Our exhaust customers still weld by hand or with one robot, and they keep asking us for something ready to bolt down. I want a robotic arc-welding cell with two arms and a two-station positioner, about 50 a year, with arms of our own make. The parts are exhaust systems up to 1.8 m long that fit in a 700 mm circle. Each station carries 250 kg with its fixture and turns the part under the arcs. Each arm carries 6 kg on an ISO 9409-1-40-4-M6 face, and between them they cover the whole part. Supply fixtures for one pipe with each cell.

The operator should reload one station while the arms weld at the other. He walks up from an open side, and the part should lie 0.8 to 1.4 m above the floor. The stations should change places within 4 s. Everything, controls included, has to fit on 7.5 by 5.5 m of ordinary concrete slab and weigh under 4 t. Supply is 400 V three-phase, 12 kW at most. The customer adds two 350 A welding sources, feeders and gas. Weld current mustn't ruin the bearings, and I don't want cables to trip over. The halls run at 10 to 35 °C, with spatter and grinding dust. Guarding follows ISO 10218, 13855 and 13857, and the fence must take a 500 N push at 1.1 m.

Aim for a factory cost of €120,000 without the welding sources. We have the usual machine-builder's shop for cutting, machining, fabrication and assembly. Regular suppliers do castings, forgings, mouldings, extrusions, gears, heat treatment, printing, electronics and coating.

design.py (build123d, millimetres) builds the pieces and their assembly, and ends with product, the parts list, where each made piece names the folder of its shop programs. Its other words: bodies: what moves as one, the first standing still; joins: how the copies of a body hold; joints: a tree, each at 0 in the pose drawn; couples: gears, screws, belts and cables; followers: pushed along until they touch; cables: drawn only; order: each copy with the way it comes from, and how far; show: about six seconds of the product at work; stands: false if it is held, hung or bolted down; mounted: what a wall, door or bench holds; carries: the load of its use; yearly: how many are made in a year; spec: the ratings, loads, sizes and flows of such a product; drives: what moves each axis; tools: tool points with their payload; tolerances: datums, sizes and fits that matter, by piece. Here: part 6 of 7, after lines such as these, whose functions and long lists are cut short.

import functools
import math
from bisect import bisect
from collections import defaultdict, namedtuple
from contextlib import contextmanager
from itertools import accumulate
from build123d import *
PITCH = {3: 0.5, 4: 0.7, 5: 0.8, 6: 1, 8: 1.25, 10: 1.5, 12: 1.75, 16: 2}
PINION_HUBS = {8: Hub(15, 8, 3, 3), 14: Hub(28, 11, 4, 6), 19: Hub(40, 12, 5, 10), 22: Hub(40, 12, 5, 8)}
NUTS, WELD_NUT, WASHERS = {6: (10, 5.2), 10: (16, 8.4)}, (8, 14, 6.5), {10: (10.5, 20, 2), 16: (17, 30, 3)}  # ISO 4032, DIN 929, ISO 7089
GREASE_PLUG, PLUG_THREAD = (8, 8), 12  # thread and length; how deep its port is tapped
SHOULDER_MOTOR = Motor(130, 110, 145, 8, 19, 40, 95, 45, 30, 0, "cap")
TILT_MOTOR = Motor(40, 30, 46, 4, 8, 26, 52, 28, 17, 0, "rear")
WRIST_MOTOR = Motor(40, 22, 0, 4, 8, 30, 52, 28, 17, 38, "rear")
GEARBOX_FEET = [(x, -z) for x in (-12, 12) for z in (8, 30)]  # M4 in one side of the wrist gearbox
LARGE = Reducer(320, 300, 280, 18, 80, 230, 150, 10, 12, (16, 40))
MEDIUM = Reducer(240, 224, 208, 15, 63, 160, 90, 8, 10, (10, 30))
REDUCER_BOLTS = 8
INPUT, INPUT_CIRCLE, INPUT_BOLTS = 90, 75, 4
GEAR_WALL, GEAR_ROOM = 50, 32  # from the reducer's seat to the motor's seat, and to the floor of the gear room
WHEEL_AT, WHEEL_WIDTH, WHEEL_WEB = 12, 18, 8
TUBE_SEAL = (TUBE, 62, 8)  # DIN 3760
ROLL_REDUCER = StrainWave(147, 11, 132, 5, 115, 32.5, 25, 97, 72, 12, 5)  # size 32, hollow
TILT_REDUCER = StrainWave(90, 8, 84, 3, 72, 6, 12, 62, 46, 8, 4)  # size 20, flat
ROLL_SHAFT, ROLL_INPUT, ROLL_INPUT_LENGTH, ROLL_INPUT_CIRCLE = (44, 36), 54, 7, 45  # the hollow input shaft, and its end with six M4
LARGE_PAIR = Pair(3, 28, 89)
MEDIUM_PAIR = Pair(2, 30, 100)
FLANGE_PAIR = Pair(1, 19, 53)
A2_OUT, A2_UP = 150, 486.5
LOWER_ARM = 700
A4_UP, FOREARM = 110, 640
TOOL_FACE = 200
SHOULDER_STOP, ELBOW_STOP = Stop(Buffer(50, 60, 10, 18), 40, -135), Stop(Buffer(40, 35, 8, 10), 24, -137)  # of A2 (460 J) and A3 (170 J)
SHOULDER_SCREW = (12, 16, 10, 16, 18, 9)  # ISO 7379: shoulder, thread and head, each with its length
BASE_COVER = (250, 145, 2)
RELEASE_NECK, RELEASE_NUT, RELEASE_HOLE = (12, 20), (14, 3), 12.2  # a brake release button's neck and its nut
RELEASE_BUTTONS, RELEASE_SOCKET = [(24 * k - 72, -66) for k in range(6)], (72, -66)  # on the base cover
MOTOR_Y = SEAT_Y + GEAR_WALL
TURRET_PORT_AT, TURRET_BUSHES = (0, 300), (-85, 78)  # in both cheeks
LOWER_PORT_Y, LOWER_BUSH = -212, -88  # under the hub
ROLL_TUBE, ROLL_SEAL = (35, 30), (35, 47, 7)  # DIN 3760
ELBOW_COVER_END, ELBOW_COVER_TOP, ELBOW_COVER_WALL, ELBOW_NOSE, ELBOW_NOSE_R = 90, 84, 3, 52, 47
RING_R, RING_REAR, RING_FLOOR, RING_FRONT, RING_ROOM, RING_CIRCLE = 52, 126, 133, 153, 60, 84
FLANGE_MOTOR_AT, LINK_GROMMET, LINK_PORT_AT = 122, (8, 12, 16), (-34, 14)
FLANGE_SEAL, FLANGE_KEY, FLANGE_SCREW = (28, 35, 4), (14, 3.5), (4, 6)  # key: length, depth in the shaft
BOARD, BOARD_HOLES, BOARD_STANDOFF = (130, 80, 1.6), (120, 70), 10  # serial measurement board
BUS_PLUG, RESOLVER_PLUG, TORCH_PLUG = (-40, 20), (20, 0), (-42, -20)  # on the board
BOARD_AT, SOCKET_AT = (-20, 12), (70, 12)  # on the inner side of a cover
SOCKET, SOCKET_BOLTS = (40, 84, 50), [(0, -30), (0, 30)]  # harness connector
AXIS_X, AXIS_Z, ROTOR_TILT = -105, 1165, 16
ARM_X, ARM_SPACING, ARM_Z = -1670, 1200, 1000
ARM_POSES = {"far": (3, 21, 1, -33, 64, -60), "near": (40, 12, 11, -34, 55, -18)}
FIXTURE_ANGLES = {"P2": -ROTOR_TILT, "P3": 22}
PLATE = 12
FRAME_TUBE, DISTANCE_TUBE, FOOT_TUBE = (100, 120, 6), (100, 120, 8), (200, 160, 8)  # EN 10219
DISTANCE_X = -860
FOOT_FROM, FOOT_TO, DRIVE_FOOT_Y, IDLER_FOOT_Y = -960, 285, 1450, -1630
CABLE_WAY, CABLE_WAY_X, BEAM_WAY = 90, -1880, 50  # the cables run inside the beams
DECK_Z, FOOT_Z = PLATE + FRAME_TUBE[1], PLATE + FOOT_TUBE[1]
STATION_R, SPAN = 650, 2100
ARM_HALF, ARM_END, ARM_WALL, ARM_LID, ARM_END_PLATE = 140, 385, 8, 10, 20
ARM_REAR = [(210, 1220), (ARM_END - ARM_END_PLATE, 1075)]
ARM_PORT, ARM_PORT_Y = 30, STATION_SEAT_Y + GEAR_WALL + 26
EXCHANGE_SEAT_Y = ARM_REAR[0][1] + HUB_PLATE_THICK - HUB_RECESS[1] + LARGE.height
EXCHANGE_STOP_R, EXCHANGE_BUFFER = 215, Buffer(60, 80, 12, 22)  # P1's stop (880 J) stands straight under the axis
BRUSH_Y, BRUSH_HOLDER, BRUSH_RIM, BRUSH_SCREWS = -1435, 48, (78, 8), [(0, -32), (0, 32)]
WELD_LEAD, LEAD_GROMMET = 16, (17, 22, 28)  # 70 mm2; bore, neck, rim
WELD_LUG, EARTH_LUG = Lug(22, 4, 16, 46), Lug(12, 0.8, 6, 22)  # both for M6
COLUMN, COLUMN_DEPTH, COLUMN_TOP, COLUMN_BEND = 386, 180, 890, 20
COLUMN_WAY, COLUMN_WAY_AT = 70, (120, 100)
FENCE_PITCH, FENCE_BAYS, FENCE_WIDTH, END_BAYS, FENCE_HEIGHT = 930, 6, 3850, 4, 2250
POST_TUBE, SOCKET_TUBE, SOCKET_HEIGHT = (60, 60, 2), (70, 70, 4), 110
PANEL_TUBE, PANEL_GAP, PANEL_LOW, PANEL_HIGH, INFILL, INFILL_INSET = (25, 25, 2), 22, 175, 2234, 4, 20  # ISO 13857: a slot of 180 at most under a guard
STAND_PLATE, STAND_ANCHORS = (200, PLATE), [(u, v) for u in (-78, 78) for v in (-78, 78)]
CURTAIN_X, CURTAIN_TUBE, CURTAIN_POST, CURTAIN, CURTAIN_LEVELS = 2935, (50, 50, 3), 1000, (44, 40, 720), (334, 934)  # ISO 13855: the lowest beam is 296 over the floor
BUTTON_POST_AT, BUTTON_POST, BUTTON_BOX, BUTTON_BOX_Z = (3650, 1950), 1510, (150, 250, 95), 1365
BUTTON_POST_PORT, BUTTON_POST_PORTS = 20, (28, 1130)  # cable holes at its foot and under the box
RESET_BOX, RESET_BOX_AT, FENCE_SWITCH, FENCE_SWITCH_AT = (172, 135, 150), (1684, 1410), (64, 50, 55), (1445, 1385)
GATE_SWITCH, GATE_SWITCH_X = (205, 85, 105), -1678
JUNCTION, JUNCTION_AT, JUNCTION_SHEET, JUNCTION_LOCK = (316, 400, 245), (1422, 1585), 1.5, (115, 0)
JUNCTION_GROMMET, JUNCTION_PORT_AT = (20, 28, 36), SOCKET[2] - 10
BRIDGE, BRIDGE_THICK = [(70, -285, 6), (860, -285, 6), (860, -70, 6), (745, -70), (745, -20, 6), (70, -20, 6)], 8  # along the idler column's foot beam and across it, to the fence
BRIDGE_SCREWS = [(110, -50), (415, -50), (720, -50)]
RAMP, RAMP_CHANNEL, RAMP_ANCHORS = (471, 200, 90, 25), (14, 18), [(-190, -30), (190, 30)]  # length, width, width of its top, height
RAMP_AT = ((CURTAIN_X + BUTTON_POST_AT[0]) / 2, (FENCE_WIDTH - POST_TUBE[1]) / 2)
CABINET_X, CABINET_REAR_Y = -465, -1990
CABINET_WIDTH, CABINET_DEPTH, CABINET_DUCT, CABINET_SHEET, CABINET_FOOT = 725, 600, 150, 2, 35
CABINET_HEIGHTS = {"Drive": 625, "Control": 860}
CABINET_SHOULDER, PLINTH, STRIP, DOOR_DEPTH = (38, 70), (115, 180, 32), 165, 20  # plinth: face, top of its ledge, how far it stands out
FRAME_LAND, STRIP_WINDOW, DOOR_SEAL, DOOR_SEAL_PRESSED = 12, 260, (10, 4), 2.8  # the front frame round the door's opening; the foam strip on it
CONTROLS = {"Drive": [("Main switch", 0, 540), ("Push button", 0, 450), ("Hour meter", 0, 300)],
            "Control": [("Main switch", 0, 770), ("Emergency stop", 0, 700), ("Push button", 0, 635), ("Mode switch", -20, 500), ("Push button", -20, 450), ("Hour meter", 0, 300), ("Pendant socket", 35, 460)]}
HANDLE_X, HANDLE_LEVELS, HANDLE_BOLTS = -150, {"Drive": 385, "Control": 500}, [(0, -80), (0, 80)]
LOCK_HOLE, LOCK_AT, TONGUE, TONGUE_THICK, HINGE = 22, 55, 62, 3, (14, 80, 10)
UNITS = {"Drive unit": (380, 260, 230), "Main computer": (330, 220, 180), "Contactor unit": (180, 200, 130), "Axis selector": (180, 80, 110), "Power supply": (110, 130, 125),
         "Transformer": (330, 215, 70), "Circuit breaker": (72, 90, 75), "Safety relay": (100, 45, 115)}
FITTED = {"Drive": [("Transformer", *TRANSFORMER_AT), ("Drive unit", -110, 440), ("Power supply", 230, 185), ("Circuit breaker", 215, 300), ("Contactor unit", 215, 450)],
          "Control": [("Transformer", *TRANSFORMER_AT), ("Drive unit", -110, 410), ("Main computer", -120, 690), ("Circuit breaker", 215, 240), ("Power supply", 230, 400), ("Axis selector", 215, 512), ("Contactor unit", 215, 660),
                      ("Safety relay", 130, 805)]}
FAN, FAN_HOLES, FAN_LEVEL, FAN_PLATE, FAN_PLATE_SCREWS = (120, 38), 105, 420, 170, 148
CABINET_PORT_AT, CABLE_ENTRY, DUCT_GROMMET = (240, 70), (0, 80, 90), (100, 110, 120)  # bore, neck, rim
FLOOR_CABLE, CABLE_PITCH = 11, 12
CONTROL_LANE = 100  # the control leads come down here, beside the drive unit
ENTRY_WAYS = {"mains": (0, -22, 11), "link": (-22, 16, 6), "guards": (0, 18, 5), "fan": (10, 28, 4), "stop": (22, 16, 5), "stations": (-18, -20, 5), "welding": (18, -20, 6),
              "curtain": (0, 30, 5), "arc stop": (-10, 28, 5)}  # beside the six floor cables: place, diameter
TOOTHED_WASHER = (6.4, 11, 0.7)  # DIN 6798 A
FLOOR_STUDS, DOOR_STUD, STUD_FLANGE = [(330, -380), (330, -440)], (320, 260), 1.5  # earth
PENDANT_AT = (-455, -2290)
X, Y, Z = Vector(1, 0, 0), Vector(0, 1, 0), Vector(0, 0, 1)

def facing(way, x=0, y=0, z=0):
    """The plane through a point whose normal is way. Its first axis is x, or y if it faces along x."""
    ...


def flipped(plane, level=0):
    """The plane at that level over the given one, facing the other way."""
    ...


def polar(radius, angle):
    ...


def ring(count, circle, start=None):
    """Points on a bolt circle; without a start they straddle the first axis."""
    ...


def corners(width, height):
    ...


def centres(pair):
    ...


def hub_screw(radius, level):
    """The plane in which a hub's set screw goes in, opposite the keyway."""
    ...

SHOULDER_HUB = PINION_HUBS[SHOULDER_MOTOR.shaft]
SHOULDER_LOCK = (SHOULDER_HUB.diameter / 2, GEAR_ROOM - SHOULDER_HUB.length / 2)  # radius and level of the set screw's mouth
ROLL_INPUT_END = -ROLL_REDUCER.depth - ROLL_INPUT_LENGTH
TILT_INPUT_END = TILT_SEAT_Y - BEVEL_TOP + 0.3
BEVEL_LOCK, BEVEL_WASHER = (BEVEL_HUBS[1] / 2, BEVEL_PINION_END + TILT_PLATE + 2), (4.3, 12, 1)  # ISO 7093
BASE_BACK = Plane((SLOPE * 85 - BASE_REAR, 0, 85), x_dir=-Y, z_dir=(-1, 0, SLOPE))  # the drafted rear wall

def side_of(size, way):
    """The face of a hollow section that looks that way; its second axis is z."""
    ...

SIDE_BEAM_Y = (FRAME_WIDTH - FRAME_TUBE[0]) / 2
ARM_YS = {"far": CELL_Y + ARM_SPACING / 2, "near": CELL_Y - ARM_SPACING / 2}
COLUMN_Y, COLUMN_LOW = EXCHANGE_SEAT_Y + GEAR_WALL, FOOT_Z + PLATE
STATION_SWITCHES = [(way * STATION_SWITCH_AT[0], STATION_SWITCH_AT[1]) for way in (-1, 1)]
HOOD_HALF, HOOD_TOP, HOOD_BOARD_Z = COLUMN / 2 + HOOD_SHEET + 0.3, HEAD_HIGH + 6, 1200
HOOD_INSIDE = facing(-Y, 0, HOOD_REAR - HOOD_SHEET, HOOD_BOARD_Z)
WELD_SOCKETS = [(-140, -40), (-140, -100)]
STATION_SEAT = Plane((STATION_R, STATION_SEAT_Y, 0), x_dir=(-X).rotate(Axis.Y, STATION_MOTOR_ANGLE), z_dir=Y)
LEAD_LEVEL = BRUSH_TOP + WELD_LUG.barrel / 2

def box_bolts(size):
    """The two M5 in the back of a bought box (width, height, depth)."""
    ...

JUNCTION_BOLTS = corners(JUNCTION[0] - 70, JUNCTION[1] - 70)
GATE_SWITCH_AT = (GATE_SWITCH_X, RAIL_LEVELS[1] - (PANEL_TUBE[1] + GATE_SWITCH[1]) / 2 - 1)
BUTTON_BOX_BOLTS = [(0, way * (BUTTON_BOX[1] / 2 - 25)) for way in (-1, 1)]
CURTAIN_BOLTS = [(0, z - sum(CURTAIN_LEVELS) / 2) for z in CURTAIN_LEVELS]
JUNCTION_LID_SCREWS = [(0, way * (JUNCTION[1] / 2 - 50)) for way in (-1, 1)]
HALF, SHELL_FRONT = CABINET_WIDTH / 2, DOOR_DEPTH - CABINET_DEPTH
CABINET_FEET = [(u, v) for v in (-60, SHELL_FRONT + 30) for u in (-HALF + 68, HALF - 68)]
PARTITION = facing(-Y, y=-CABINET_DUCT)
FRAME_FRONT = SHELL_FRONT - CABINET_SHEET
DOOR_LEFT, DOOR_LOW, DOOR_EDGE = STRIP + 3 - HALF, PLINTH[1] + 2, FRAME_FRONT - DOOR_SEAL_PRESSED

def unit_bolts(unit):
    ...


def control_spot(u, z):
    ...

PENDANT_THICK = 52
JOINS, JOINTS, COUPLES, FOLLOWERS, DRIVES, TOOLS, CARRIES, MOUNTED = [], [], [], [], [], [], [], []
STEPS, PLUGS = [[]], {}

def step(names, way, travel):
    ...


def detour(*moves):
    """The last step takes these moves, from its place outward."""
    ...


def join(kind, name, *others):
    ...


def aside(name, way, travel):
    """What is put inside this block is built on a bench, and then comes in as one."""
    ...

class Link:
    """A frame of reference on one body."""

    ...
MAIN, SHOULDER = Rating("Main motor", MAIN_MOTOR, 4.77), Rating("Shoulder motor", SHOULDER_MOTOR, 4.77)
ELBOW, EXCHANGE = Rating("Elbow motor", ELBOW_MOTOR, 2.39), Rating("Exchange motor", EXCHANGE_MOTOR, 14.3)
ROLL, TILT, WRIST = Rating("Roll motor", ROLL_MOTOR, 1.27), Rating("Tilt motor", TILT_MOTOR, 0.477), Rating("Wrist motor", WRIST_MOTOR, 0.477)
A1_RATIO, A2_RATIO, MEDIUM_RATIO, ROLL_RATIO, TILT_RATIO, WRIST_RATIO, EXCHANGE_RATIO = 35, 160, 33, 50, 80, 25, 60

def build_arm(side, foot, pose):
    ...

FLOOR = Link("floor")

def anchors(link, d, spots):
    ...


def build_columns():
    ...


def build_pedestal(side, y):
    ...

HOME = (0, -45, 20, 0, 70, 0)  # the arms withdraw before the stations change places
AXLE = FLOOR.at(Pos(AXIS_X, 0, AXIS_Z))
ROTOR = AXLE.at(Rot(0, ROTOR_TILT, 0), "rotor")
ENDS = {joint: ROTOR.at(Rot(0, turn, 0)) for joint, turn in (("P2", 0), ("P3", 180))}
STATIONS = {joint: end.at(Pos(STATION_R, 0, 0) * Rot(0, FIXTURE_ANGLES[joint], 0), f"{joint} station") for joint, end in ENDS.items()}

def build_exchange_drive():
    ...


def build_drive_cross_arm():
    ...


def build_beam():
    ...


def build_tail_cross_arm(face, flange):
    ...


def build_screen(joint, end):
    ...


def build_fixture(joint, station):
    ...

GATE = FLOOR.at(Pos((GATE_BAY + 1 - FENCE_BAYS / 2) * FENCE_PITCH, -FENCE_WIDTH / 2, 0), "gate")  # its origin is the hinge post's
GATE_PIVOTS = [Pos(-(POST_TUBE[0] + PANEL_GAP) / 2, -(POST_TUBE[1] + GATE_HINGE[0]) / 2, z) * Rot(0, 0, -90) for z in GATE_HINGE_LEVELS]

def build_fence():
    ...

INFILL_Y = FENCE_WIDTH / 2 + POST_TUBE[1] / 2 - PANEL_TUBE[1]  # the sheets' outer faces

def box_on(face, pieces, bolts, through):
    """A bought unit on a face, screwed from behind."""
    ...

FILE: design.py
def build_controls():
    here = Location()
    on_fence = lambda spot, y: FLOOR.at(facing(-Y, spot[0], y, spot[1]))
    box_on(on_fence(RESET_BOX_AT, INFILL_Y - INFILL), [("Reset box", here), ("Reset mushroom", facing(Y, 0, RESET_BOX[1] / 2, RESET_BOX[2] / 2).location), *(("Reset button", Pos(0, v, RESET_BOX[2])) for v in (-30, 25))], box_bolts(RESET_BOX), INFILL)
    box_on(on_fence(FENCE_SWITCH_AT, INFILL_Y - INFILL), [("Fence switch", here)], box_bolts(FENCE_SWITCH), INFILL)
    junction = on_fence(JUNCTION_AT, -INFILL_Y)
    junction.put("Junction box", travel=40)
    junction.each("Tapping screw 4.8x13", facing(-Z, z=-INFILL), JUNCTION_BOLTS, 25)
    junction.put("Harness connector", Pos(0, 0, JUNCTION_SHEET), travel=260)
    junction.screws("Button", 5, 16, facing(-Z, z=-INFILL), SOCKET_BOLTS)
    with aside("junction lid", junction.way(), 260):
        lid, lock = junction.put("Junction lid"), junction.at(Pos(*JUNCTION_LOCK, JUNCTION[2]))
        lock.put("Junction lock", travel=40)
        lock.each("Panel nut", facing(-Z, z=-JUNCTION_SHEET), [(0, 0)], 40)
    join("snap", junction.put("Junction grommet", facing(Y, 0, -JUNCTION[1] / 2, JUNCTION_PORT_AT).location, -Y, 20), lid)
    junction.each("Tapping screw 4.8x13", Plane.XY.offset(JUNCTION[2]), [(way * (JUNCTION[0] / 2 - 13.5), v) for way in (-1, 1) for _, v in JUNCTION_LID_SCREWS], 25)
    stands = [("Curtain", Pos(CURTAIN_X, way * FENCE_WIDTH / 2, 0) * Rot(0, 0, 90 + 90 * way), CURTAIN_POST) for way in (-1, 1)] + [("Button", Pos(*BUTTON_POST_AT, 0), BUTTON_POST)]
    for k, (kind, place, height) in enumerate(stands):
        stand = FLOOR.at(place)
        post = stand.at(Pos(0, 0, STAND_PLATE[1]))
        with aside(f"stand {k + 1}", Z, 30):
            foot, upright = stand.put(f"{kind} foot"), post.put(f"{kind} post")
            join("weld", foot, upright)
        MOUNTED.append(foot)
        anchors(stand, 12, STAND_ANCHORS)
        join("press", post.put(f"{kind} post plug", Pos(0, 0, height), travel=30), upright)
        if kind == "Curtain":
            box_on(post.at(side_of(CURTAIN_TUBE, Y)).at(Pos(0, sum(CURTAIN_LEVELS) / 2, 0)), [("Light curtain", here)], CURTAIN_BOLTS, CURTAIN_TUBE[1])
        else:
            buttons = [("Operator stop", Pos(0, 80, BUTTON_BOX[2])), *(("Operator button", Pos(0, v, BUTTON_BOX[2])) for v in (-60, 0))]
            box_on(post.at(side_of(SOCKET_TUBE, X)).at(Pos(0, BUTTON_BOX_Z, 0)), [("Operator box", here), *buttons], BUTTON_BOX_BOLTS, SOCKET_TUBE[0])


def build_cable_covers():
    """Laid once the cables are drawn."""
    bridge, ramp = FLOOR.at(Pos(FOOT_FROM, IDLER_FOOT_Y, FOOT_Z)), FLOOR.at(Pos(*RAMP_AT, 0))
    bridge.put("Cable bridge")
    bridge.screws("Button", 8, 20, Plane.XY.offset(BRIDGE_THICK), BRIDGE_SCREWS)
    MOUNTED.append(ramp.put("Cable ramp"))
    anchors(ramp, 12, RAMP_ANCHORS)


CABINETS = {kind: FLOOR.at(Pos(CABINET_X, CABINET_REAR_Y, level)) for kind, level in (("Drive", CABINET_FOOT), ("Control", 2 * CABINET_FOOT + CABINET_HEIGHTS["Drive"]))}


DOOR_STUD_FACE = Plane((DOOR_STUD[0], CABINET_SHEET - CABINET_DEPTH, DOOR_STUD[1]), x_dir=Z, z_dir=Y)


def door_pivots(kind):
    return [Pos(HALF + HINGE[0] / 2, DOOR_EDGE, z) for z in (PLINTH[1] + 90, CABINET_HEIGHTS[kind] - 140)]


def earth_lug(stud, *way_out):
    for piece, level in (("Earth lug", STUD_FLANGE), ("Toothed washer", STUD_FLANGE + EARTH_LUG.sheet), ("Nut M6", STUD_FLANGE + EARTH_LUG.sheet + TOOTHED_WASHER[2])):
        stud.put(piece, Pos(0, 0, level), travel=30)
        if way_out:
            detour(*way_out)


def build_door(kind):
    name, cabinet, pivots = f"{kind.lower()} door", CABINETS[kind], door_pivots(kind)
    door = cabinet.at(Location(), name)
    handle = door.at(facing(-Y, HANDLE_X, -CABINET_DEPTH, HANDLE_LEVELS[kind]))
    lock = handle.at(Pos(0, LOCK_AT, 0) * Rot(0, 0, 90), f"{kind.lower()} lock")  # turned open, as for hanging the door
    with aside(name, -Y, 40):
        join("weld", door.put(f"{kind} door"), *(door.put("Hinge socket", pivot, X, 20) for pivot in pivots), door.put("Earth stud", DOOR_STUD_FACE.location, Y, 30))
        earth_lug(door.at(DOOR_STUD_FACE))
        parts = [handle.add("Door handle"), lock.add("Lock plug")]
        step(parts, -Y, 40)
        lock.put("Lock tongue", Pos(0, 0, -DOOR_DEPTH - TONGUE_THICK), -Z, 20)
        lock.screws("Button", 5, 12, facing(-Z, z=-DOOR_DEPTH - TONGUE_THICK), [(0, 0)])
        handle.screws("Button", 5, 12, facing(-Z, z=-CABINET_SHEET), HANDLE_BOLTS)
    detour(Z * 30, -Y * 100)
    handle.at(Pos(0, LOCK_AT, 0)).hinge(lock.body, lock, Z, [-90, 0], holds_by=parts)
    cabinet.at(pivots[0]).hinge(name, door, Z, [0, 233], holds_by="hand", lifts_off=True)


def weld_cabinet(kind):
    cabinet, inside = CABINETS[kind], Plane.XY.offset(CABINET_SHEET)
    floor = cabinet.put("Cabinet floor")
    join("weld", floor, *cabinet.each("Weld nut", inside, CABINET_FEET, 20), *cabinet.each("Earth stud", inside, FLOOR_STUDS, 20))
    partition = cabinet.put(f"{kind} partition", PARTITION.offset(-CABINET_SHEET).location)
    shell, duct = cabinet.put(f"{kind} shell"), cabinet.put(f"{kind} duct", way=Y, travel=170)
    frame = cabinet.put(f"{kind} frame", facing(-Y, y=SHELL_FRONT).location, -Y)
    plinth, strip = cabinet.put("Plinth", way=-Y), cabinet.put(f"{kind} strip", way=-Y)
    join("weld", floor, shell, partition, duct, frame, plinth)
    join("weld", shell, partition, frame, *(cabinet.put("Hinge pin", pivot, X, 20) for pivot in door_pivots(kind)))
    join("weld", frame, plinth, strip)
    join("weld", duct, partition)
    return partition, duct, shell, frame

def build_cabinet(kind):
    """Welded and coated, then fitted through its door opening."""
    cabinet, front, (port_x, port_z) = CABINETS[kind], facing(-Y, y=-CABINET_DEPTH), CABINET_PORT_AT
    with aside(f"{kind.lower()} cabinet", Z, 30):
        partition, duct, shell, frame = weld_cabinet(kind)
        feet = [cabinet.add("Cabinet foot", Pos(*spot, -CABINET_FOOT)) for spot in CABINET_FEET]
        step(feet, -Z, 20)
        for spot in FLOOR_STUDS:
            earth_lug(cabinet.at(Pos(*spot, CABINET_SHEET)), Z * 220, -Y * 320)
        join("snap", cabinet.put("Cable entry", facing(Y, port_x, -CABINET_DUCT, port_z).location, -Y, 30), partition)
        join("snap", cabinet.put("Duct grommet", facing(-Y, port_x, 0, port_z).location, Y, 30), duct)
        grille = cabinet.at(facing(Y, z=FAN_LEVEL))
        with aside(f"{kind.lower()} fan", Y, 60):
            grille.put("Fan plate")
            grille.put("Cabinet fan", facing(-Z).location, -Z, 20)
            grille.screws("Button", 4, 10, Plane.XY.offset(CABINET_SHEET), corners(FAN_HOLES, FAN_HOLES))
        grille.each("Tapping screw 4.8x13", Plane.XY.offset(CABINET_SHEET), corners(FAN_PLATE_SCREWS, FAN_PLATE_SCREWS), 25)
        for unit, x, z in FITTED[kind]:
            width, height, _ = UNITS[unit]
            past = Vector(max(0, DOOR_LEFT + FRAME_LAND + 25 - x + width / 2), 0, max(0, DOOR_LOW + FRAME_LAND + 5 - z + height / 2))  # the front frame
            sideways = [past] * (past.length > 0)
            cabinet.put(unit, PARTITION.location * Pos(x, z, 0))
            detour(-Y * 140, *sideways, -Y * 360)
            cabinet.each("Tapping screw 6.3x16", PARTITION.offset(3), [(x + u, z + v) for u, v in unit_bolts(unit)])
            detour(-Y * 300, *sideways, -Y * 220)
        for piece, u, z in CONTROLS[kind]:
            cabinet.each(piece, front, [control_spot(u, z)], 40)
            cabinet.at(front).at(Pos(*control_spot(u, z))).each("Panel nut", facing(-Z, z=-CABINET_SHEET), [(0, 0)])
            detour(Y * 40, X * STRIP, -Y * 120)
        join("glue", frame, cabinet.put(f"{kind} door seal", facing(-Y, y=FRAME_FRONT).location, -Y, 40))
    return feet, duct, shell


def build_controller():
    (low_feet, duct, _), (high_feet, _, roof) = (build_cabinet(kind) for kind in CABINETS)
    MOUNTED.extend(low_feet)  # these only stand on the floor
    for foot in high_feet[:2]:
        join("rests", foot, duct)
    CABINETS["Drive"].screws("Button", 8, 20, facing(-Z, z=CABINET_HEIGHTS["Drive"] - CABINET_SHEET), [(u, -v) for u, v in CABINET_FEET[2:]])
    for kind in CABINETS:
        build_door(kind)
    pendant = FLOOR.at(Pos(*PENDANT_AT, CABINETS["Control"].point(z=CABINET_HEIGHTS["Control"])[2]))
    parts = [pendant.add("Pendant"), pendant.add("Pendant screen", Pos(0, 0, PENDANT_THICK - 3)), pendant.add("Pendant joystick", Pos(97, -10, PENDANT_THICK)), pendant.add("Pendant stop", Pos(88, 72, PENDANT_THICK))]
    step(parts, Z, 30)
    join("rests", parts[0], roof)


build_columns()
build_exchange_drive()
build_drive_cross_arm()
build_tail_cross_arm(*build_beam())
for joint, end in ENDS.items():
    build_screen(joint, end)
    build_fixture(joint, STATIONS[joint])
ARMS = {}
for side, y in ARM_YS.items():
    build_pedestal(side, y)
    ARMS[side] = build_arm(side, FLOOR.at(Pos(ARM_X, y, ARM_Z)), ARM_POSES[side])
build_fence()
build_controls()
build_controller()
build_cable_covers()


# ================================================================ cables: a route is a list of corners, each on its body
SERVO, SIGNAL, CONTROL, POWER, EARTH = "#ea6a18 plastic", "#4f5a52 plastic", "#8a8d90 plastic", "black rubber", "#a8c020 plastic"
ON_THE_FLOOR = 5.8
CABLES = []


def route(link, *spots):
    return [(link.body, Vector(link.point(*spot))) for spot in spots]


def lane(corners_on, shift):
    """A route that runs beside the given one; shift is its offset on the last leg."""
    spots, shifted = [spot for _, spot in corners_on][::-1], []
    ways = [(b - a).normalized() for a, b in zip(spots, spots[1:])]
    for spot, before, after in zip(spots, ways[:1] + ways, ways + ways[-1:]):
        mitre = before + after
        shifted.append(spot + shift - before * (shift.dot(mitre) / before.dot(mitre)))
        shift -= mitre * (2 * shift.dot(mitre) / mitre.dot(mitre))
    return [(name, spot) for (name, _), spot in zip(corners_on, shifted[::-1])]


def cable(d, finish, corners_on):
    """Lays a cable along a route, its corners rounded to four diameters where there is room."""
    spots = [spot for _, spot in corners_on]
    legs = [b - a for a, b in zip(spots, spots[1:])]
    turns = [0, *(math.tan(math.radians(a.get_angle(b)) / 2) for a, b in zip(legs, legs[1:])), 0]
    radii = [min(4 * d, 0.98 * leg.length / (a + b + 1e-9)) for leg, a, b in zip(legs, turns, turns[1:])]
    reach = [turn * min(radii[max(k - 1, 0):k + 1]) for k, turn in enumerate(turns)]
    through = []
    for k, leg in enumerate(legs):
        way = leg.normalized()
        for name, spot in ((corners_on[k][0], spots[k] + way * reach[k]), (corners_on[k + 1][0], spots[k + 1] - way * reach[k + 1])):
            if not through or (Vector(through[-1][1]) - spot).length > 3:
                through.append([name, [round(v, 1) for v in spot], [round(v, 3) for v in way]])
    CABLES.append({"d": d, "finish": finish, "through": through})


def plugged(joint, lead=45):
    return route(PLUGS[joint], (0, 0, lead), (0, 0, 0))


def wire_board(name):
    """The resolvers' leads, from the connector to the board."""
    cable(6, SIGNAL, route(PLUGS[f"{name} connector"], (-SOCKET[0] / 2, 0, -8)) + route(PLUGS[f"{name} board"], (*RESOLVER_PLUG, SOCKET[2] - 20), (*RESOLVER_PLUG, 6)))


def wire_brake_release(side, base):
    """Each button's three cores, and the battery socket's two, end in the side of the harness connector."""
    cover, neck = base.at(flipped(BASE_BACK)), RELEASE_NECK[1] - BASE_COVER[2]
    for k, (u, v) in enumerate((RELEASE_SOCKET, *RELEASE_BUTTONS[::-1])):
        level, pin = neck + 8 + 3.5 * k, SOCKET_AT[0] + 12 - 4 * k
        cable(3, CONTROL, route(cover, (u, -v, neck), (u, -v, level), *[(pin, -v, level)] * (k > 0), (pin, SOCKET_AT[1] + SOCKET[1] / 2, level)))


def wire_arm(side, arm):
    base, turret, lower, elbow, forearm, wrist, flange = arm
    port, hole, axis = TURRET_PORT_AT[1], LINK_PORT_AT, elbow.at(Pos(0, 0, A4_UP))
    trunk = (route(PLUGS[f"{side} connector"], (0, -22, 0), (0, -22, 60)) + route(base, (-160, -75, 45), (0, 0, 45), (0, 0, 150)) + route(turret, (0, 0, port), (0, -285, port), (25, -300, 205))
             + route(lower, (0, LOWER_PORT_Y, -300), (0, LOWER_PORT_Y, 300), (0, LOWER_PORT_Y - 7, LOWER_ARM - 150), (0, LOWER_PORT_Y - 7, LOWER_ARM), (0, -120, LOWER_ARM)) + route(elbow, (0, MOTOR_Y + 4, 0)))
    lanes = {k: lane(trunk, elbow.way(Vector(u, 0, v))) for k, (u, v) in zip((1, 2, 4, 3, 5, 6), (polar(12.5, angle) for angle in (65, 115, 200, 247, 293, 340)))}
    cable(9, SERVO, lanes[1][:6] + route(turret, (0, 165, port), (-centres(LARGE_PAIR), 125, port + 40)) + plugged(f"{side} A1", 60))
    cable(9, SERVO, lanes[2][:5] + route(turret, (5, 0, 270), (A2_OUT, -15, A2_UP - 100)) + route(PLUGS[f"{side} A2"], (0, 50, 5), (0, 9, 5)))
    cable(9, SERVO, lanes[3] + route(elbow, (-5, 70, -12)) + plugged(f"{side} A3", 25))
    cable(6, SERVO, lanes[4] + route(elbow, (-12, -22, -5), (-62, 0, -5)) + plugged(f"{side} A4", 34))
    for k, across, (y, z) in ((5, 0, (3, -10)), (6, 8, (10, -3))):
        run = lanes[k] + route(elbow, (6 + across, -28, -12), (6 + across, 45 + across, -12), (6 + across, 45 + across, 70), (66, 16 + across, 77))
        run += route(axis, (84, y, z), (130, y, z)) + route(forearm, (230, y, z))
        if k == 5:
            cable(6, SERVO, run + route(forearm, (335, 72, 0), (400, 97, 0)) + plugged(f"{side} A5", 25))
        else:
            cable(6, SERVO, run + route(forearm, (400, 10, 8), (FOREARM - 130, -10, 16)) + route(wrist, (hole[0] - 45, -10, hole[1]), (hole[0], -8, hole[1]), (hole[0], centres(FLANGE_PAIR), hole[1] - 5)) + plugged(f"{side} A6")[1:])
    # torch hose for wire, gas, weld current and the collision switch's two cores; it runs on to the site's feeder, but ends here at the bush
    cable(16, POWER, route(axis, (ELBOW_NOSE - 4, 0, 0), (100, -4, 4), (130, -4, 4)) + route(forearm, (230, -4, 4), (FOREARM - 150, -6, -4)) + route(wrist, (0, -4, 0), (RING_REAR - 10, 0, 0)) + route(flange, (TOOL_FACE + 40, 0, 0)))
    cable(4, CONTROL, route(PLUGS[f"{side} board"], (*TORCH_PLUG, 6), (*TORCH_PLUG, SOCKET[2] + 50)) + trunk[2:] + route(elbow, (0, 37, 0), (0, 37, 76), (64, 4, 77)) + route(axis, (76, -3, -5)))
    wire_board(side)
    wire_brake_release(side, base)


def entry(way):
    """Where a cable passes the cabinet's entry, and its diameter."""
    u, v, d = ENTRY_WAYS[way]
    return CABINET_PORT_AT[0] + u, CABINET_PORT_AT[1] + v, d


DROP = {"Drive": 0, "Control": 80}  # the upper cabinet's cables come down beside the lower one's port


def unit_at(kind, unit):
    """The middle of a unit's front."""
    x, z = next(spot for name, *spot in FITTED[kind] if name == unit)
    return Vector(x, -CABINET_DUCT - UNITS[unit][2], z)


def cabinet_exit(kind, across, unit):
    """From a unit through the duct and down to the floor."""
    cabinet, (x, z), level, front = CABINETS[kind], CABINET_PORT_AT, CABINETS[kind].point()[2], unit_at(kind, unit)
    if unit == "Drive unit":
        start = [(55, -290 + across, front.Z - UNITS[unit][1] / 2), (55, -290 + across, z), (x - across, -290 + across, z)]
    else:
        start = [(x - across, front.Y, front.Z), (x - across, -340, front.Z), (x - across, -340, z)]
    return route(cabinet, *start, (x - across, 18, z), (x - across + DROP[kind], 48 if kind == "Drive" else 18, ON_THE_FLOOR - level))


def on_floor(*spots):
    return route(FLOOR, *((x, y, ON_THE_FLOOR) for x, y in spots))


BEAM_LEVEL, BEAM_MOUTH = PLATE + FRAME_TUBE[1] / 2, IDLER_FOOT_Y - FOOT_TUBE[0] / 2


def into_beam(x, u, v):
    """From x behind the cabinets, along the floor and into the distance beam, whose lane (u, v) it takes."""
    y = BEAM_MOUTH - 135 - 3 * v + u
    return on_floor((x, y), (DISTANCE_X + 110, y)) + route(FLOOR, (DISTANCE_X + u, y, BEAM_LEVEL + v))


def way_to_arm(side):
    """Through the distance beam and a side beam, under the deck and up the pedestal."""
    y = ARM_YS[side]
    return lambda u, v: route(FLOOR, (DISTANCE_X + u, y - SIDE_BEAM_Y + u, BEAM_LEVEL + v), (CABLE_WAY_X + u, y - SIDE_BEAM_Y + u, BEAM_LEVEL + v), (CABLE_WAY_X + u, y, BEAM_LEVEL + v), (CABLE_WAY_X + u, y, ARM_Z + 50))


def up_the_column(u, v):
    """Through the distance beam and the drive end's foot beam, and up the column."""
    (x, y), foot = COLUMN_WAY_AT, DRIVE_FOOT_Y - u
    return route(FLOOR, (DISTANCE_X + u, foot, BEAM_LEVEL + v), (AXIS_X, foot, BEAM_LEVEL + v), (AXIS_X, foot, COLUMN_LOW + 100), (AXIS_X + x, COLUMN_Y + y - u, COLUMN_TOP - 250), (AXIS_X + x, COLUMN_Y + y - u, HOOD_BOARD_Z - 110))


def floor_cables(name, kind, unit, start, v, way_there, turn):
    """Two power cables from the unit to a harness connector, and the measurement cable to its board; v is their level in the beams."""
    for k, (d, finish, source, target, spot) in enumerate(((FLOOR_CABLE, POWER, unit, "connector", (-8, 24 * turn)), (FLOOR_CABLE, POWER, unit, "connector", (8, 24 * turn)), (8, SIGNAL, "Drive unit", "board", BUS_PLUG))):
        across, u, plug = start + k * CABLE_PITCH, (k - 1) * CABLE_PITCH, PLUGS[f"{name} {target}"]
        outside = cabinet_exit(kind, across, source)
        cable(d, finish, outside + into_beam(outside[-1][1].X, u, v) + way_there(u, v) + route(plug, (*spot, 60), (*spot, 6 * (target == "board"))))


def underside(unit):
    return unit_at("Control", unit).Z - UNITS[unit][1] / 2


def down_and_out(way, y, top):
    """Down beside the upper cabinet's drive unit at that depth, and out through the duct."""
    x, z, _ = entry(way)
    return route(CABINETS["Control"], (CONTROL_LANE, y, top), (CONTROL_LANE, y, z), (x, y, z), (x, 14, z))


def from_computer(way, y):
    low = underside("Main computer")
    return route(CABINETS["Control"], (30, y, low), (30, y, low - 20)) + down_and_out(way, y, low - 20)


def from_relay(way, y):
    return down_and_out(way, y, underside("Safety relay"))


def wire_positioner():
    connector, hood = PLUGS["positioner connector"], FLOOR.at(Pos(AXIS_X, 0, 0)).at(HOOD_INSIDE)
    cable(FLOOR_CABLE, SERVO, route(connector, (0, 0, 0), (0, 0, 70)) + plugged("P1", 70))
    for k, (joint, end) in enumerate(ENDS.items()):
        way = 1 - 2 * k
        motor_lane, weld_lane = (5 * way, 10), (8.2 * way, -5.5)
        tube_way = lambda x, z, y: route(AXLE, (x, COLUMN_Y + 90, z), (x, COLUMN_Y, z)) + route(ROTOR, (x, ARM_REAR[0][1] - 20, z), (x, y, z))
        motor, case = end.at(STATION_SEAT).at(Pos(centres(MEDIUM_PAIR), 0, GEAR_WALL)), end.at(Pos(0, ARM_PORT_Y, 0))
        cable(9, SERVO, route(connector, (8 * way, 24, 0), (8 * way, 24, 90)) + tube_way(*motor_lane, ARM_PORT_Y) + route(case, (300, 0, 0), (ARM_END + 40, 0, 0))
              + route(motor, (40, -76, 26), (-135, -50, 26)) + plugged(joint, 79))
        # each weld socket reaches one brush of either station; the crimped sleeve at the branch is left undrawn
        lug = STATION_R - WELD_LUG.length
        cable(WELD_LEAD, POWER, route(hood, (*WELD_SOCKETS[k], 24), (*WELD_SOCKETS[k], 110)) + tube_way(*weld_lane, BRUSH_Y) + route(end, (200, BRUSH_Y, LEAD_LEVEL), (lug, BRUSH_Y, LEAD_LEVEL)))
        cable(WELD_LEAD, POWER, route(end, (220, BRUSH_Y, LEAD_LEVEL), (-lug, BRUSH_Y, LEAD_LEVEL)))
    for k, (x, z) in enumerate(STATION_SWITCHES):
        cable(5, CONTROL, route(AXLE, (x, EXCHANGE_SEAT_Y, z), (x, COLUMN_Y + 60, z)) + route(connector, (12 * k - 6, -8, 70), (12 * k - 6, -8, 0)))
    (x, z, d), level, lane_at = entry("stations"), CABINETS["Control"].point()[2], (20.5, 0)
    down = route(CABINETS["Control"], (x - 20, 30, ON_THE_FLOOR - level))
    cable(d, CONTROL, from_computer("stations", -250) + down + into_beam(down[0][1].X, *lane_at) + up_the_column(*lane_at) + route(connector, (0, 10, 60), (0, 10, 0)))
    wire_board("positioner")


def wire_guards():
    """Buttons and switches report to the junction box, and that to the control computer. The box feeds the curtain's far column, the sender; the near one, the receiver, is wired straight to the safety relay."""
    far, near, low, (x, z) = INFILL_Y - 48, -INFILL_Y - 34, PANEL_LOW + 12, JUNCTION_AT
    lanes = [(u, v) for v in (-20.5, 20.5) for u in (-2.7, 2.7)]  # through the distance beam, over and under the floor cables

    def across(k):
        x, z = DISTANCE_X + lanes[k][0], BEAM_LEVEL + lanes[k][1]
        return route(FLOOR, (x, far, low + 6 * k), (x, far, z), (x, near + 60, z), (x + 60, near, z), (x + 160, near, z), (x + 260, near, low - 6 * k))

    curtain = lambda way: route(FLOOR, (CURTAIN_X, way * (FENCE_WIDTH / 2 - 45), STAND_PLATE[1] + sum(CURTAIN_LEVELS) / 2 - CURTAIN[2] / 2))
    hanging = lambda spot, size, y: route(FLOOR, (spot[0], y, spot[1] - size[1] / 2))
    post, (post_x, post_y), (foot, top) = BUTTON_POST_AT[0] + SOCKET_TUBE[0] / 2 + 8, BUTTON_POST_AT, [STAND_PLATE[1] + level for level in BUTTON_POST_PORTS]
    (ramp_x, ramp_y), ramp = RAMP_AT, RAMP[0] / 2
    control, (port_x, port_z, d) = CABINETS["Control"], entry("guards")
    gate, pivot = Link("gate"), (GATE.frame * GATE_PIVOTS[0]).position.X
    runs = [hanging(FENCE_SWITCH_AT, FENCE_SWITCH, far) + route(FLOOR, (FENCE_SWITCH_AT[0], far, low)) + across(0),
            hanging(RESET_BOX_AT, RESET_BOX, far) + route(FLOOR, (RESET_BOX_AT[0], far, low + 6)) + across(1),
            curtain(1) + route(FLOOR, (CURTAIN_X, far, low + 12), (CURTAIN_X - 90, far, low + 12)) + across(2),
            route(FLOOR, (post, post_y, STAND_PLATE[1] + BUTTON_BOX_Z - BUTTON_BOX[1] / 2), (post, post_y, top), (post_x, post_y, top), (post_x, post_y, foot), (post_x, ramp_y, foot), (ramp_x + ramp + 30, ramp_y, 19))
            + on_floor((ramp_x + ramp - 8, ramp_y), (ramp_x - ramp + 8, ramp_y))
            + route(FLOOR, (ramp_x - ramp - 30, ramp_y, 19), (CURTAIN_X - 35, ramp_y - 3, 19), (CURTAIN_X - 95, ramp_y - 5, low + 18)) + across(3),
            route(gate, (GATE_SWITCH_X, near - 6, GATE_SWITCH_AT[1] - GATE_SWITCH[1] / 2), (GATE_SWITCH_X, near - 6, low + 6), (pivot - 70, near - 6, low + 6))
            + route(FLOOR, (pivot, near - 6, low - 50), (pivot + 70, near - 6, low + 6)),
            from_computer("guards", -240) + route(control, (port_x + 110, 20, port_z)) + route(FLOOR, (AXIS_X - 10, near - 6, low + 12))]
    for run, (u, v) in zip(runs, [polar(6.5, angle) for angle in (30, 90, 150, 210, 330)] + [(0, 0)]):
        y = -INFILL_Y - JUNCTION_PORT_AT + v
        cable(d, CONTROL, run + route(FLOOR, (x + u, y, run[-1][1].Z), (x + u, y, z - SOCKET[1] / 2)))
    (*inside, (_, port)), on_rail = from_relay("curtain", -230), near + 6
    receiver = curtain(-1) + route(FLOOR, (CURTAIN_X, 45 - FENCE_WIDTH / 2, low), (CURTAIN_X - 72, 45 - FENCE_WIDTH / 2, low), (CURTAIN_X - 72, on_rail, low))
    cable(entry("curtain")[2], CONTROL, receiver + route(FLOOR, (AXIS_X - 10, on_rail, low), (AXIS_X - 10, on_rail, port.Z), (port.X, on_rail, port.Z)) + inside[::-1])


def wire_cabinet(kind):
    cabinet = CABINETS[kind]
    face = {unit: unit_at(kind, unit) for unit, *_ in FITTED[kind]}
    controls = {f"control {k}" if k else piece: (control_spot(u, z)[0], 24 - CABINET_DEPTH, z) for k, (piece, u, z) in enumerate(CONTROLS[kind])}
    face.update(controls)
    brain = "Main computer" if kind == "Control" else "Drive unit"
    chain = ["Main switch", "Circuit breaker", "Transformer", "Contactor unit", "Drive unit"]
    links = [(10, POWER, a, b) for a, b in zip(chain, chain[1:])] + [(7, POWER, "Transformer", "Power supply"), (6, CONTROL, "Power supply", brain)]
    links += [(5, CONTROL, control, brain) for control in list(controls)[1:]]
    links += [(6, CONTROL, "Power supply", "Contactor unit"), (6, CONTROL, "Contactor unit", "Drive unit")]  # 24 V to the brake relay, and from it to the floor cable's brake terminals
    if kind == "Control":
        links += [(6, SIGNAL, brain, "Drive unit"), (5, CONTROL, "Safety relay", "Contactor unit"), (5, CONTROL, "Safety relay", "Axis selector"), (10, POWER, "Drive unit", "Axis selector")]
        links += [(6, CONTROL, "Power supply", unit) for unit in ("Drive unit", "Axis selector", "Safety relay")]
    for k, (d, finish, *ends) in enumerate(links):
        (a, b), level = ([Vector(face[end]) + X * (12 * (k % 6) - 28) * (end in UNITS) for end in ends]), -430 - 6 * k
        cable(d, finish, route(cabinet, a, (a.X, level, a.Z), (b.X, level, b.Z), b))
    switch, supply = Vector(face["Main switch"]) - Z * 4, Vector(face["Power supply"])
    x, z, d = entry("mains")
    cable(d, POWER, route(cabinet, switch, (switch.X, -520, switch.Z), (switch.X, -520, z), (x, -520, z), (x, 14, z), (x - 70, 20, z - 28)) + on_floor((CABINET_X + 100 - 20 * (kind == "Control"), CABINET_REAR_Y + 20), (CABINET_X - 250, CABINET_REAR_Y + 20)))
    x, z, d = entry("fan")
    cable(d, CONTROL, route(cabinet, (supply.X + 40, -200, supply.Z - UNITS["Power supply"][1] / 2), (supply.X + 40, -200, z), (x, -175, z), (x, -90, z), (0, -20, FAN_LEVEL - 130), (0, -20, FAN_LEVEL - FAN[0] / 2)))
    lugged = lambda stud: route(stud, *((-EARTH_LUG.length - lead, 0, STUD_FLANGE + EARTH_LUG.barrel / 2) for lead in (0, 28)))
    first, second = (lugged(cabinet.at(Pos(*spot, CABINET_SHEET))) for spot in FLOOR_STUDS)
    cable(4, EARTH, first + route(cabinet, (270, -500, 20), (switch.X + 16, -535, 20), (switch.X + 16, -535, switch.Z), switch + X * 6))
    cable(4, EARTH, second + route(cabinet, (260, -480, 150), (280, -470, 260), (DOOR_STUD[0], -540, 215)) + lugged(cabinet.at(DOOR_STUD_FACE, f"{kind.lower()} door"))[::-1])


def wire_controller():
    drive, control, (x, z, d) = *CABINETS.values(), entry("link")
    for kind in CABINETS:
        wire_cabinet(kind)
    through = lambda cabinet, low: route(cabinet, (70, -200, low), (70, -200, z), (x, -200, z), (x, 14, z))
    cable(d, SIGNAL, through(control, 280) + route(control, (x - 68, 14, z - 76)) + route(drive, (x - 68, 14, z + 74)) + through(drive, 310)[::-1])
    x, z, d = entry("stop")
    board = unit_at("Control", "Main computer") + (UNITS["Main computer"][0] / 2, 120, 0)  # the safety board's terminals
    cable(d, CONTROL, route(control, board, (CONTROL_LANE, board.Y, board.Z), (CONTROL_LANE, board.Y, underside("Safety relay"))))
    coils = unit_at("Drive", "Contactor unit") + (-UNITS["Contactor unit"][0] / 2, 50, 0)
    cable(d, CONTROL, from_relay("stop", -260) + route(control, (x + 68, 14, z - 76)) + route(drive, (x + 68, 14, z + 74), (x, 14, z), (x, coils.Y, z), (CONTROL_LANE, coils.Y, z), (CONTROL_LANE, coils.Y, coils.Z), coils))
    # stop lead and field bus to the site's two welding sources and their feeders; like the mains cables they end here on the floor
    x, z, d = entry("arc stop")
    cable(d, CONTROL, from_relay("arc stop", -220) + route(control, (x - 110, 10, z)) + on_floor((CABINET_X + x - 110, CABINET_REAR_Y + 10), (CABINET_X - 250, CABINET_REAR_Y + 10)))
    x, z, d = entry("welding")
    cable(d, SIGNAL, from_computer("welding", -270) + route(control, (x - 90, 34, z - 40)) + on_floor((CABINET_X + 60, CABINET_REAR_Y + 34), (CABINET_X - 250, CABINET_REAR_Y + 34)))
    x, z = control_spot(*CONTROLS["Control"][-1][1:])
    top, left = CABINET_HEIGHTS["Control"] + 20, PENDANT_AT[0] - CABINET_X - 145
    cable(6, CONTROL, route(control, (x, -CABINET_DEPTH - 44, z), (x, -CABINET_DEPTH - 70, z), (-HALF - 10, -CABINET_DEPTH - 50, z), (-HALF - 6, PENDANT_AT[1] - CABINET_REAR_Y, z + 80), (-HALF - 6, PENDANT_AT[1] - CABINET_REAR_Y, top), (left, PENDANT_AT[1] - CABINET_REAR_Y, top)))


for side, arm in ARMS.items():
    wire_arm(side, arm)
floor_cables("far", "Drive", "Drive unit", -18, CABLE_PITCH, way_to_arm("far"), 1)
floor_cables("near", "Control", "Drive unit", 6, 0, way_to_arm("near"), 1)
floor_cables("positioner", "Control", "Axis selector", -30, -CABLE_PITCH, up_the_column, -1)
wire_positioner()
wire_guards()
wire_controller()


def show_step(seconds, far, near, **positioner):
    arms = {f"{side} A{k + 1}": round(angle - ARM_POSES[side][k], 1) for side, pose in (("far", far), ("near", near)) for k, angle in enumerate(pose)}
    return {"move": {**arms, **positioner}, "seconds": seconds}


ABOVE, WITHDRAWN = ((-2, 5, 5, -30, 56, -20), (45, 4, 12, -40, 53, 0)), (HOME, HOME)
SHOW = [show_step(0.6, *ABOVE, P3=-25),
        show_step(0.5, (-4.3, -11.1, 27.5, -26, 51, -2.8), (49.8, 0.1, 27.8, -44.9, 52.4, 10.7)),  # both torches at their seams
        show_step(0.7, (-3.8, -3.2, 20.2, -26.3, 51.3, -0.8), (46.6, 1.8, 22.8, -43.5, 52.1, 3.8), P3=0),  # the work turns under the arcs
        show_step(0.7, (-3.3, 5, 14.6, -27, 50.9, 5.2), (43.6, 6.2, 17.2, -42.6, 52.4, 3.8), P3=25),
        show_step(0.3, *ABOVE),
        show_step(0.7, *WITHDRAWN),
        show_step(3.5, *WITHDRAWN, P1=-180, P2=FIXTURE_ANGLES["P3"] - FIXTURE_ANGLES["P2"], P3=FIXTURE_ANGLES["P2"] - FIXTURE_ANGLES["P3"]),  # the stations change places
        show_step(0.8, *ABOVE)]
SPEC = {"grams": 3280000, "volts": 400, "watts": 12000}


# ================================================================ pieces
ORANGE, BLACK, DARK, GREY, PALE, TEAL, YELLOW = "#f26f14 paint", "#1c1c1c paint", "#3a3a38 paint", "#5c5d5e paint", "#c9c8c2 paint", "#2f8f88 paint", "#f5b316 paint"
STEEL, SHEET, ALUMINIUM, ALUMINIUM_SHEET = "mild steel S235", "steel DC01", "aluminium 6061-T6", "aluminium 5052-H32"
PIECES = {}


def made(material, finish, *names):
    PIECES.update({name: {"folder": name.lower().replace(" ", "_").replace("-", "_"), "material": material, "finish": finish} for name in names})


def bought(what, finish, grams, material="steel", **more):
    """The pieces of one bought unit, each with its grams."""
    PIECES.update({name: {"bought": what, "material": material, "finish": finish, "grams": weight, **more} for name, weight in grams.items()})


def tapped(name, spots, d, depth, plane=Plane.XY):
    PIECES[name]["threads"] = PIECES[name].get("threads", []) + [
        {"male": False, "d": d, "pitch": PITCH[d], "from": list(plane.from_local_coords((*spot, 0))), "to": list(plane.from_local_coords((*spot, -depth)))} for spot in spots]


# Cut edges are broken 0.2 to 0.5 before coating: what is neither chamfered nor tumbled is brushed by hand. The break is left undrawn
made("ductile iron", ORANGE, "Base", "Turret", "Lower arm")
made("aluminium A356", ORANGE, "Elbow", "Forearm", "Wrist link")
made(ALUMINIUM_SHEET, ORANGE, "Base cover", "Shoulder cover", "Hub cover", "Forearm cover", "Wrist cover")
made(ALUMINIUM, ORANGE, "Roll cover", "Wrist nose")
made(ALUMINIUM, "aluminium", "Tilt motor plate")
made("ASA", "#f26f14 plastic", "Elbow cover")
made("steel C45", "steel", "Roll tube", "Pinion cup")
made("structural steel S355", ORANGE, "Stop dog", "Stop pin", "Elbow stop", "Exchange stop")
made("steel C45", "blackened steel", "Tool flange")
made("alloy steel 42CrMo4", "steel", "Large wheel", "Medium wheel", "Roll wheel", "Turret pinion", "Exchange pinion", "Medium pinion", "Roll pinion")
made("case-hardening steel 16MnCr5", "steel", "Flange wheel", "Flange pinion")
made("FR4", "green", "Measurement board")

for rating, what, kilos in ((MAIN, "AC servo motor 400 V 1.5 kW, 4.77 N m", 7.2), (SHOULDER, "AC servo motor 400 V 1.5 kW, 4.77 N m, short", 7.6), (ELBOW, "AC servo motor 400 V 750 W, 2.39 N m", 3.3), (EXCHANGE, "AC servo motor 400 V 3 kW, 14.3 N m", 16),
                            (ROLL, "AC servo motor 400 W, 1.27 N m, 6000 rpm", 1.7), (TILT, "AC servo motor 150 W, 0.477 N m, 6000 rpm", 0.7),
                            (WRIST, f"AC servo motor 150 W, 0.477 N m, 6000 rpm, on a low-backlash planetary gearbox {WRIST_RATIO}:1", 0.7)):
    shares = {"stator": 560, "rotor": 220, "brake": 150, "resolver": 70, **({"gearbox": 440, "gearbox output": 45} if rating.motor.gearbox else {})}
    bought(f"{what}, with 24 V brake and resolver", ORANGE if rating is MAIN else BLACK, {f"{rating.name} {part}": round(kilos * share) for part, share in shares.items()})
    PIECES[f"{rating.name} rotor"]["finish"] = "steel"
tapped("Wrist motor gearbox", GEARBOX_FEET, WRIST_MOTOR.bolt, 8, facing(-Y, y=-WRIST_MOTOR.frame / 2))
for name, size, what, weights in (("Large", LARGE, f"hollow cycloidal reducer 320, {A1_RATIO}:1, 1960 N m", (16000, 15000, 1200)), ("Exchange", LARGE, f"hollow cycloidal reducer 320, {EXCHANGE_RATIO}:1, 2400 N m", (16000, 15000, 1200)),
                                  ("Medium", MEDIUM, f"hollow cycloidal reducer 240, {MEDIUM_RATIO}:1, 490 N m", (7500, 6500, 1200)), ("Shoulder", MEDIUM, f"cycloidal reducer 240, {A2_RATIO}:1, 1080 N m", (8500, 8000, 300))):
    bought(f"{what}, with main bearings and seals", "steel", {f"{name} reducer {part}": weight for part, weight in zip(("case", "output", "input"), weights)})
    PIECES[f"{name} reducer case"]["finish"] = PIECES[f"{name} reducer output"]["finish"] = ORANGE
    tapped(f"{name} reducer output", ring(REDUCER_BOLTS, size.out_circle), size.out_bolt, 2 * size.out_bolt, facing(-Z, z=-size.height))
    if name != "Shoulder":
        tapped(f"{name} reducer input", ring(INPUT_BOLTS, INPUT_CIRCLE), 6, 14, Plane.XY.offset(WHEEL_AT))
tapped("Shoulder reducer input", [(0, 0)], SHOULDER_HUB.screw, SHOULDER_LOCK[0] - SHOULDER_MOTOR.shaft / 2, hub_screw(*SHOULDER_LOCK))

for name, size, what, weights in (("Roll", ROLL_REDUCER, f"hollow strain wave reducer size 32, {ROLL_RATIO}:1, 76 N m", (2300, 1500, 700)), ("Tilt", TILT_REDUCER, f"flat strain wave reducer size 20, {TILT_RATIO}:1, 24 N m", (330, 240, 60))):
    bought(f"{what}, with crossed roller bearing and seals", "steel", {f"{name} reducer {part}": weight for part, weight in zip(("case", "output", "input"), weights)})
    tapped(f"{name} reducer output", ring(size.out_bolts, size.out_circle), size.out_bolt, 2 * size.out_bolt + 1, Plane.XY.offset(size.height))
PIECES["Roll reducer case"]["finish"] = PIECES["Roll reducer output"]["finish"] = ORANGE
tapped("Roll reducer input", ring(6, ROLL_INPUT_CIRCLE), 4, 6, facing(-Z, z=ROLL_INPUT_END))
tapped("Tilt reducer input", [(0, 0)], 4, 10, facing(-Z, z=TILT_INPUT_END))
bought("sealed ball bearing 61807, 35 x 47 x 7", "ground steel", {"Flange bearing outer ring": 18, "Flange bearing inner ring": 12})
bought("sealed ball bearing 698, 8 x 19 x 6", "ground steel", {"Pinion bearing outer ring": 4.5, "Pinion bearing inner ring": 2.7})
bought("mitre gear, module 1.5, 20 teeth, hardened, bore 8 with keyway", "blackened steel", {"Bevel wheel": 28})
bought("mitre gear, module 1.5, 20 teeth, hardened, long hub with keyway and set screw", "blackened steel", {"Bevel pinion": 95})
tapped("Bevel pinion", [(0, 0)], PINION_HUBS[TILT_MOTOR.shaft].screw, BEVEL_LOCK[0] - TILT_MOTOR.shaft / 2, hub_screw(*BEVEL_LOCK))
bought("large washer ISO 7093, 4.3 x 12 x 1", "zinc steel", {"Bevel washer": 0.8})
bought("parallel key DIN 6885 A 6 x 6 x 14", "steel", {"Flange key": 3.6})
for name, size, weight in (("Tube seal", TUBE_SEAL, 18), ("Roll seal", ROLL_SEAL, 10), ("Flange seal", FLANGE_SEAL, 3)):
    bought("shaft seal DIN 3760 {} x {} x {}".format(*size), "black rubber", {name: weight}, "rubber NBR")
bought("screw plug M8 x 8 with sealing coat", "zinc steel", {"Grease plug": 2}, threads=[{"male": True, "d": GREASE_PLUG[0], "pitch": PITCH[GREASE_PLUG[0]], "from": [0, 0, 0], "to": [0, 0, -GREASE_PLUG[1]]}])
bought("shoulder screw ISO 7379, 12 x 16, M10", "blackened steel", {"Shoulder screw": 40},
       threads=[{"male": True, "d": SHOULDER_SCREW[2], "pitch": PITCH[SHOULDER_SCREW[2]], "from": [0, 0, -SHOULDER_SCREW[1]], "to": [0, 0, -SHOULDER_SCREW[1] - SHOULDER_SCREW[3]]}])
bought("polyurethane buffer sleeve 20 x 30 x 24, 90 Shore A", "black rubber", {"Stop sleeve": 11}, "TPU")
for name, size, weight in (("Shoulder buffer", SHOULDER_STOP.buffer, 185), ("Elbow buffer", ELBOW_STOP.buffer, 80), ("Exchange buffer", EXCHANGE_BUFFER, 350)):
    bought("polyurethane buffer {} x {}, 90 Shore A, on a steel back with a stud M{} x {}".format(*size), "black rubber", {name: weight}, "TPU",
           threads=[{"male": True, "d": size.stud, "pitch": PITCH[size.stud], "from": [0, 0, 0], "to": [0, 0, -size.stud_length]}])
for name, what in (("Release button", "guarded push button 12 mm, 24 V 3 A, changeover, springs back"), ("Release socket", "panel socket 12 mm, two poles, 24 V 8 A, with its diodes")):
    bought(what, "black plastic", {name: 12}, "PA6", threads=[{"male": True, "d": RELEASE_NECK[0], "pitch": 1, "from": [0, 0, 0], "to": [0, 0, -RELEASE_NECK[1]]}])
bought("panel nut M12 x 1", "brass", {"Release nut": 1.4}, "brass", threads=[{"male": False, "d": RELEASE_NECK[0], "pitch": 1, "from": [0, 0, 0], "to": [0, 0, RELEASE_NUT[1]]}])
bought("rubber grommet 30 x 40 x 3", "#b4b4b4 plastic", {"Hose bush": 12}, "rubber EPDM")
bought("rubber grommet 8 x 12 x 2", "black rubber", {"Wrist grommet": 1}, "rubber EPDM")
bought("rubber sleeve 35 x 40 x 34", "black rubber", {"Port bush": 12}, "rubber EPDM")
bought("modular heavy-duty connector 400 V 16 A, 40 poles and earth, keyed, with its plug", "#8c9094 paint", {"Harness connector": 320}, "aluminium")
tapped("Harness connector", SOCKET_BOLTS, 5, -14)
bought("hexagon standoff M3 x 10", "brass", {"Standoff": 2}, "brass")
tapped("Standoff", [(0, 0)], 3, BOARD_STANDOFF, facing(-Z))
bought("MIG robot torch 350 A, 22 degree swan neck, with collision mount and rotary union", "#222222 plastic", {"Torch mount": 900, "Torch neck": 500})
PIECES["Torch neck"]["finish"] = "chrome"

made(STEEL, DARK, "Foot beam", "Foot pad", "Foot cap", "Column plate", "Idler column", "Idler cap", "Distance beam", "Splice plate", "Cross beam", "Side beam", "Frame pad", "Frame cap", "Deck",
     "Pedestal foot", "Pedestal top", "Faceplate", "Tail sleeve", "Tail washer", "Bar end", "Inlet saddle", "Converter saddle", "Branch saddle", "Outlet saddle", "Saddle tie", "Saddle rib", "Flange locator", "Button foot", "Cable duct", "Cable bridge")
made(STEEL, BLACK, "Column", "Column back", "Pedestal half", "Open bracket", "Closed bracket", "Screen top rail", "Screen bottom rail", "Screen upright", "Brace", "Brace foot", "Button post")
made(SHEET, DARK, "Column hood", "Hood side", "Hood hatch", "Cable tray")
made(SHEET, BLACK, "Screen near sheet", "Screen far sheet", "Junction box", "Junction lid", "Drive strip", "Control strip")
made(STEEL, ORANGE, "Head plate", "Cross-arm lid", "Cross-arm front", "Cross-arm rear", "Cross-arm end", "Beam seat", "Hub plate", "Striker", "Station ledge", "Station case", "Centre beam", "Beam flange", "Beam shim",
     "Tail front", "Tail rear", "Tail strip", "Tail front strip", "Tail end", "Tail tube", "Tail cap", "Idler stub", "Curtain post")
made("aluminium A356", ORANGE, "Station hood")
made("steel C45", "steel", "Tail shaft")
made(SHEET, ORANGE, "Hatch")
made("bakelite", "black plastic", "Brush holder")
made("phenolic laminate", "#3c2e24 plastic", "Station insulator", "Tail bush", "Tail guide")
made("phosphor bronze", "phosphor bronze", "Brush")
made("spring steel", "steel", "Brush spring")
made(STEEL, "#9c9c9a paint", "Fixture bar")
made(STEEL, GREY, "Post", "Latch post")
made(STEEL, TEAL, "Fence foot", "Corner foot", "Post socket", "Gusset")
made(STEEL, "#c4c6c8 paint", "Panel upright", "Gate upright", "Gate stop", "Lock plate", "Side rail", "End rail")
made(STEEL, "zinc steel", "Long strap", "Short strap")
made("PC", "#4d535b clear", "Side infill", "End infill", "Gate infill", "Junction infill", "Reset infill")
made(STEEL, YELLOW, "Curtain foot")
made(SHEET, "#e2e1dc paint", "Cabinet floor", "Plinth", "Fan plate", *(f"{kind} {part}" for kind in CABINETS for part in ("shell", "duct", "partition", "frame")))
made(SHEET, "#8d897f paint", "Drive door", "Control door")

bought("sealed self-aligning ball bearing 2207, 35 x 72 x 23", "ground steel", {"Tail bearing outer ring": 250, "Tail bearing inner ring": 150})
bought("rubber-coated end cap 72 x 6", "black rubber", {"Tail plug": 25}, "rubber NBR")
bought("insulating bolt sleeve M10 with collar, glass epoxy", "#b8b070 plastic", {"Bolt sleeve": 2}, "glass epoxy")
bought("glass-epoxy diamond locating pin 10 x 30", "#b8b070 plastic", {"Insulating pin 10x30": 3.8}, "glass epoxy")
for (d, length), weight in ((MEDIUM.dowel, 16), (LARGE.dowel, 53)):
    bought(f"diamond locating pin {d} x {length}, hardened and ground, shank m6, head g6", "ground steel", {f"Diamond pin {d}x{length}": weight})
for kind in CABINETS:
    bought("self-adhesive foam strip 10 x 4, closed-cell EPDM", "black rubber", {f"{kind} door seal": 14}, "foam")
bought("crimp lug 70 mm2, M6", "zinc steel", {"Weld lug": 35}, "copper")
bought("toothed lock washer DIN 6798 A 6.4", "zinc steel", {"Toothed washer": 0.4})
bought("crimp ring terminal 6 mm2, M6", "zinc steel", {"Earth lug": 2}, "copper")
bought("earthing weld stud M6 with a flange of 14", "copper", {"Earth stud": 3}, STEEL, threads=[{"male": True, "d": 6, "pitch": PITCH[6], "from": [0, 0, 12], "to": [0, 0, STUD_FLANGE]}])
bought("rubber cable ramp 200 x 25 with a channel of 14 x 18, cut to 471", "black rubber", {"Cable ramp": 1900}, "rubber EPDM")
bought("weld nut M8, DIN 929", TEAL, {"Weld nut": 6}, STEEL)
tapped("Weld nut", [(0, 0)], WELD_NUT[0], WELD_NUT[2], facing(-Z))
bought("split cable entry 80 with strain relief", "black rubber", {"Cable entry": 60}, "rubber EPDM")
bought("rubber grommet 100 x 110 x 2", "black rubber", {"Duct grommet": 28}, "rubber EPDM")
bought("rubber grommet 46 x 50 x 6", "black rubber", {"Beam grommet": 9}, "rubber EPDM")
bought("rubber grommet 17 x 22 x 10", "black rubber", {"Lead grommet": 4}, "rubber EPDM")
bought("rubber grommet 20 x 28 x 1.5", "black rubber", {"Junction grommet": 5}, "rubber EPDM")
bought("pillow block bearing UCP212, shaft 60", DARK, {"Pillow block": 3900, "Pillow block ring": 900})
bought("side-mounted toggle clamp, 1 kN, its spindle set to 300 N", "#6a6a6a paint", {"Clamp base": 260, "Clamp lever": 360})
bought("the customer's exhaust pipe with catalytic converter", "#e6e6e6 paint", {"Exhaust": 9000}, "stainless steel", prop=True)
for d, weight in ((12, 45), (16, 95)):  # grams of the head and shank above the floor; the thread in the concrete is left undrawn
    bought(f"concrete screw {d} x 100 with hexagon head", "zinc steel", {f"Anchor M{d}": weight})
for name, size, finish in (("Post plug", POST_TUBE, "#9a9a9a plastic"), ("Curtain post plug", CURTAIN_TUBE, "#f5b316 plastic"), ("Button post plug", SOCKET_TUBE, "#444444 plastic")):
    bought(f"square tube plug {size[0]}", finish, {name: round(size[0] ** 2 / 180)}, "LDPE")
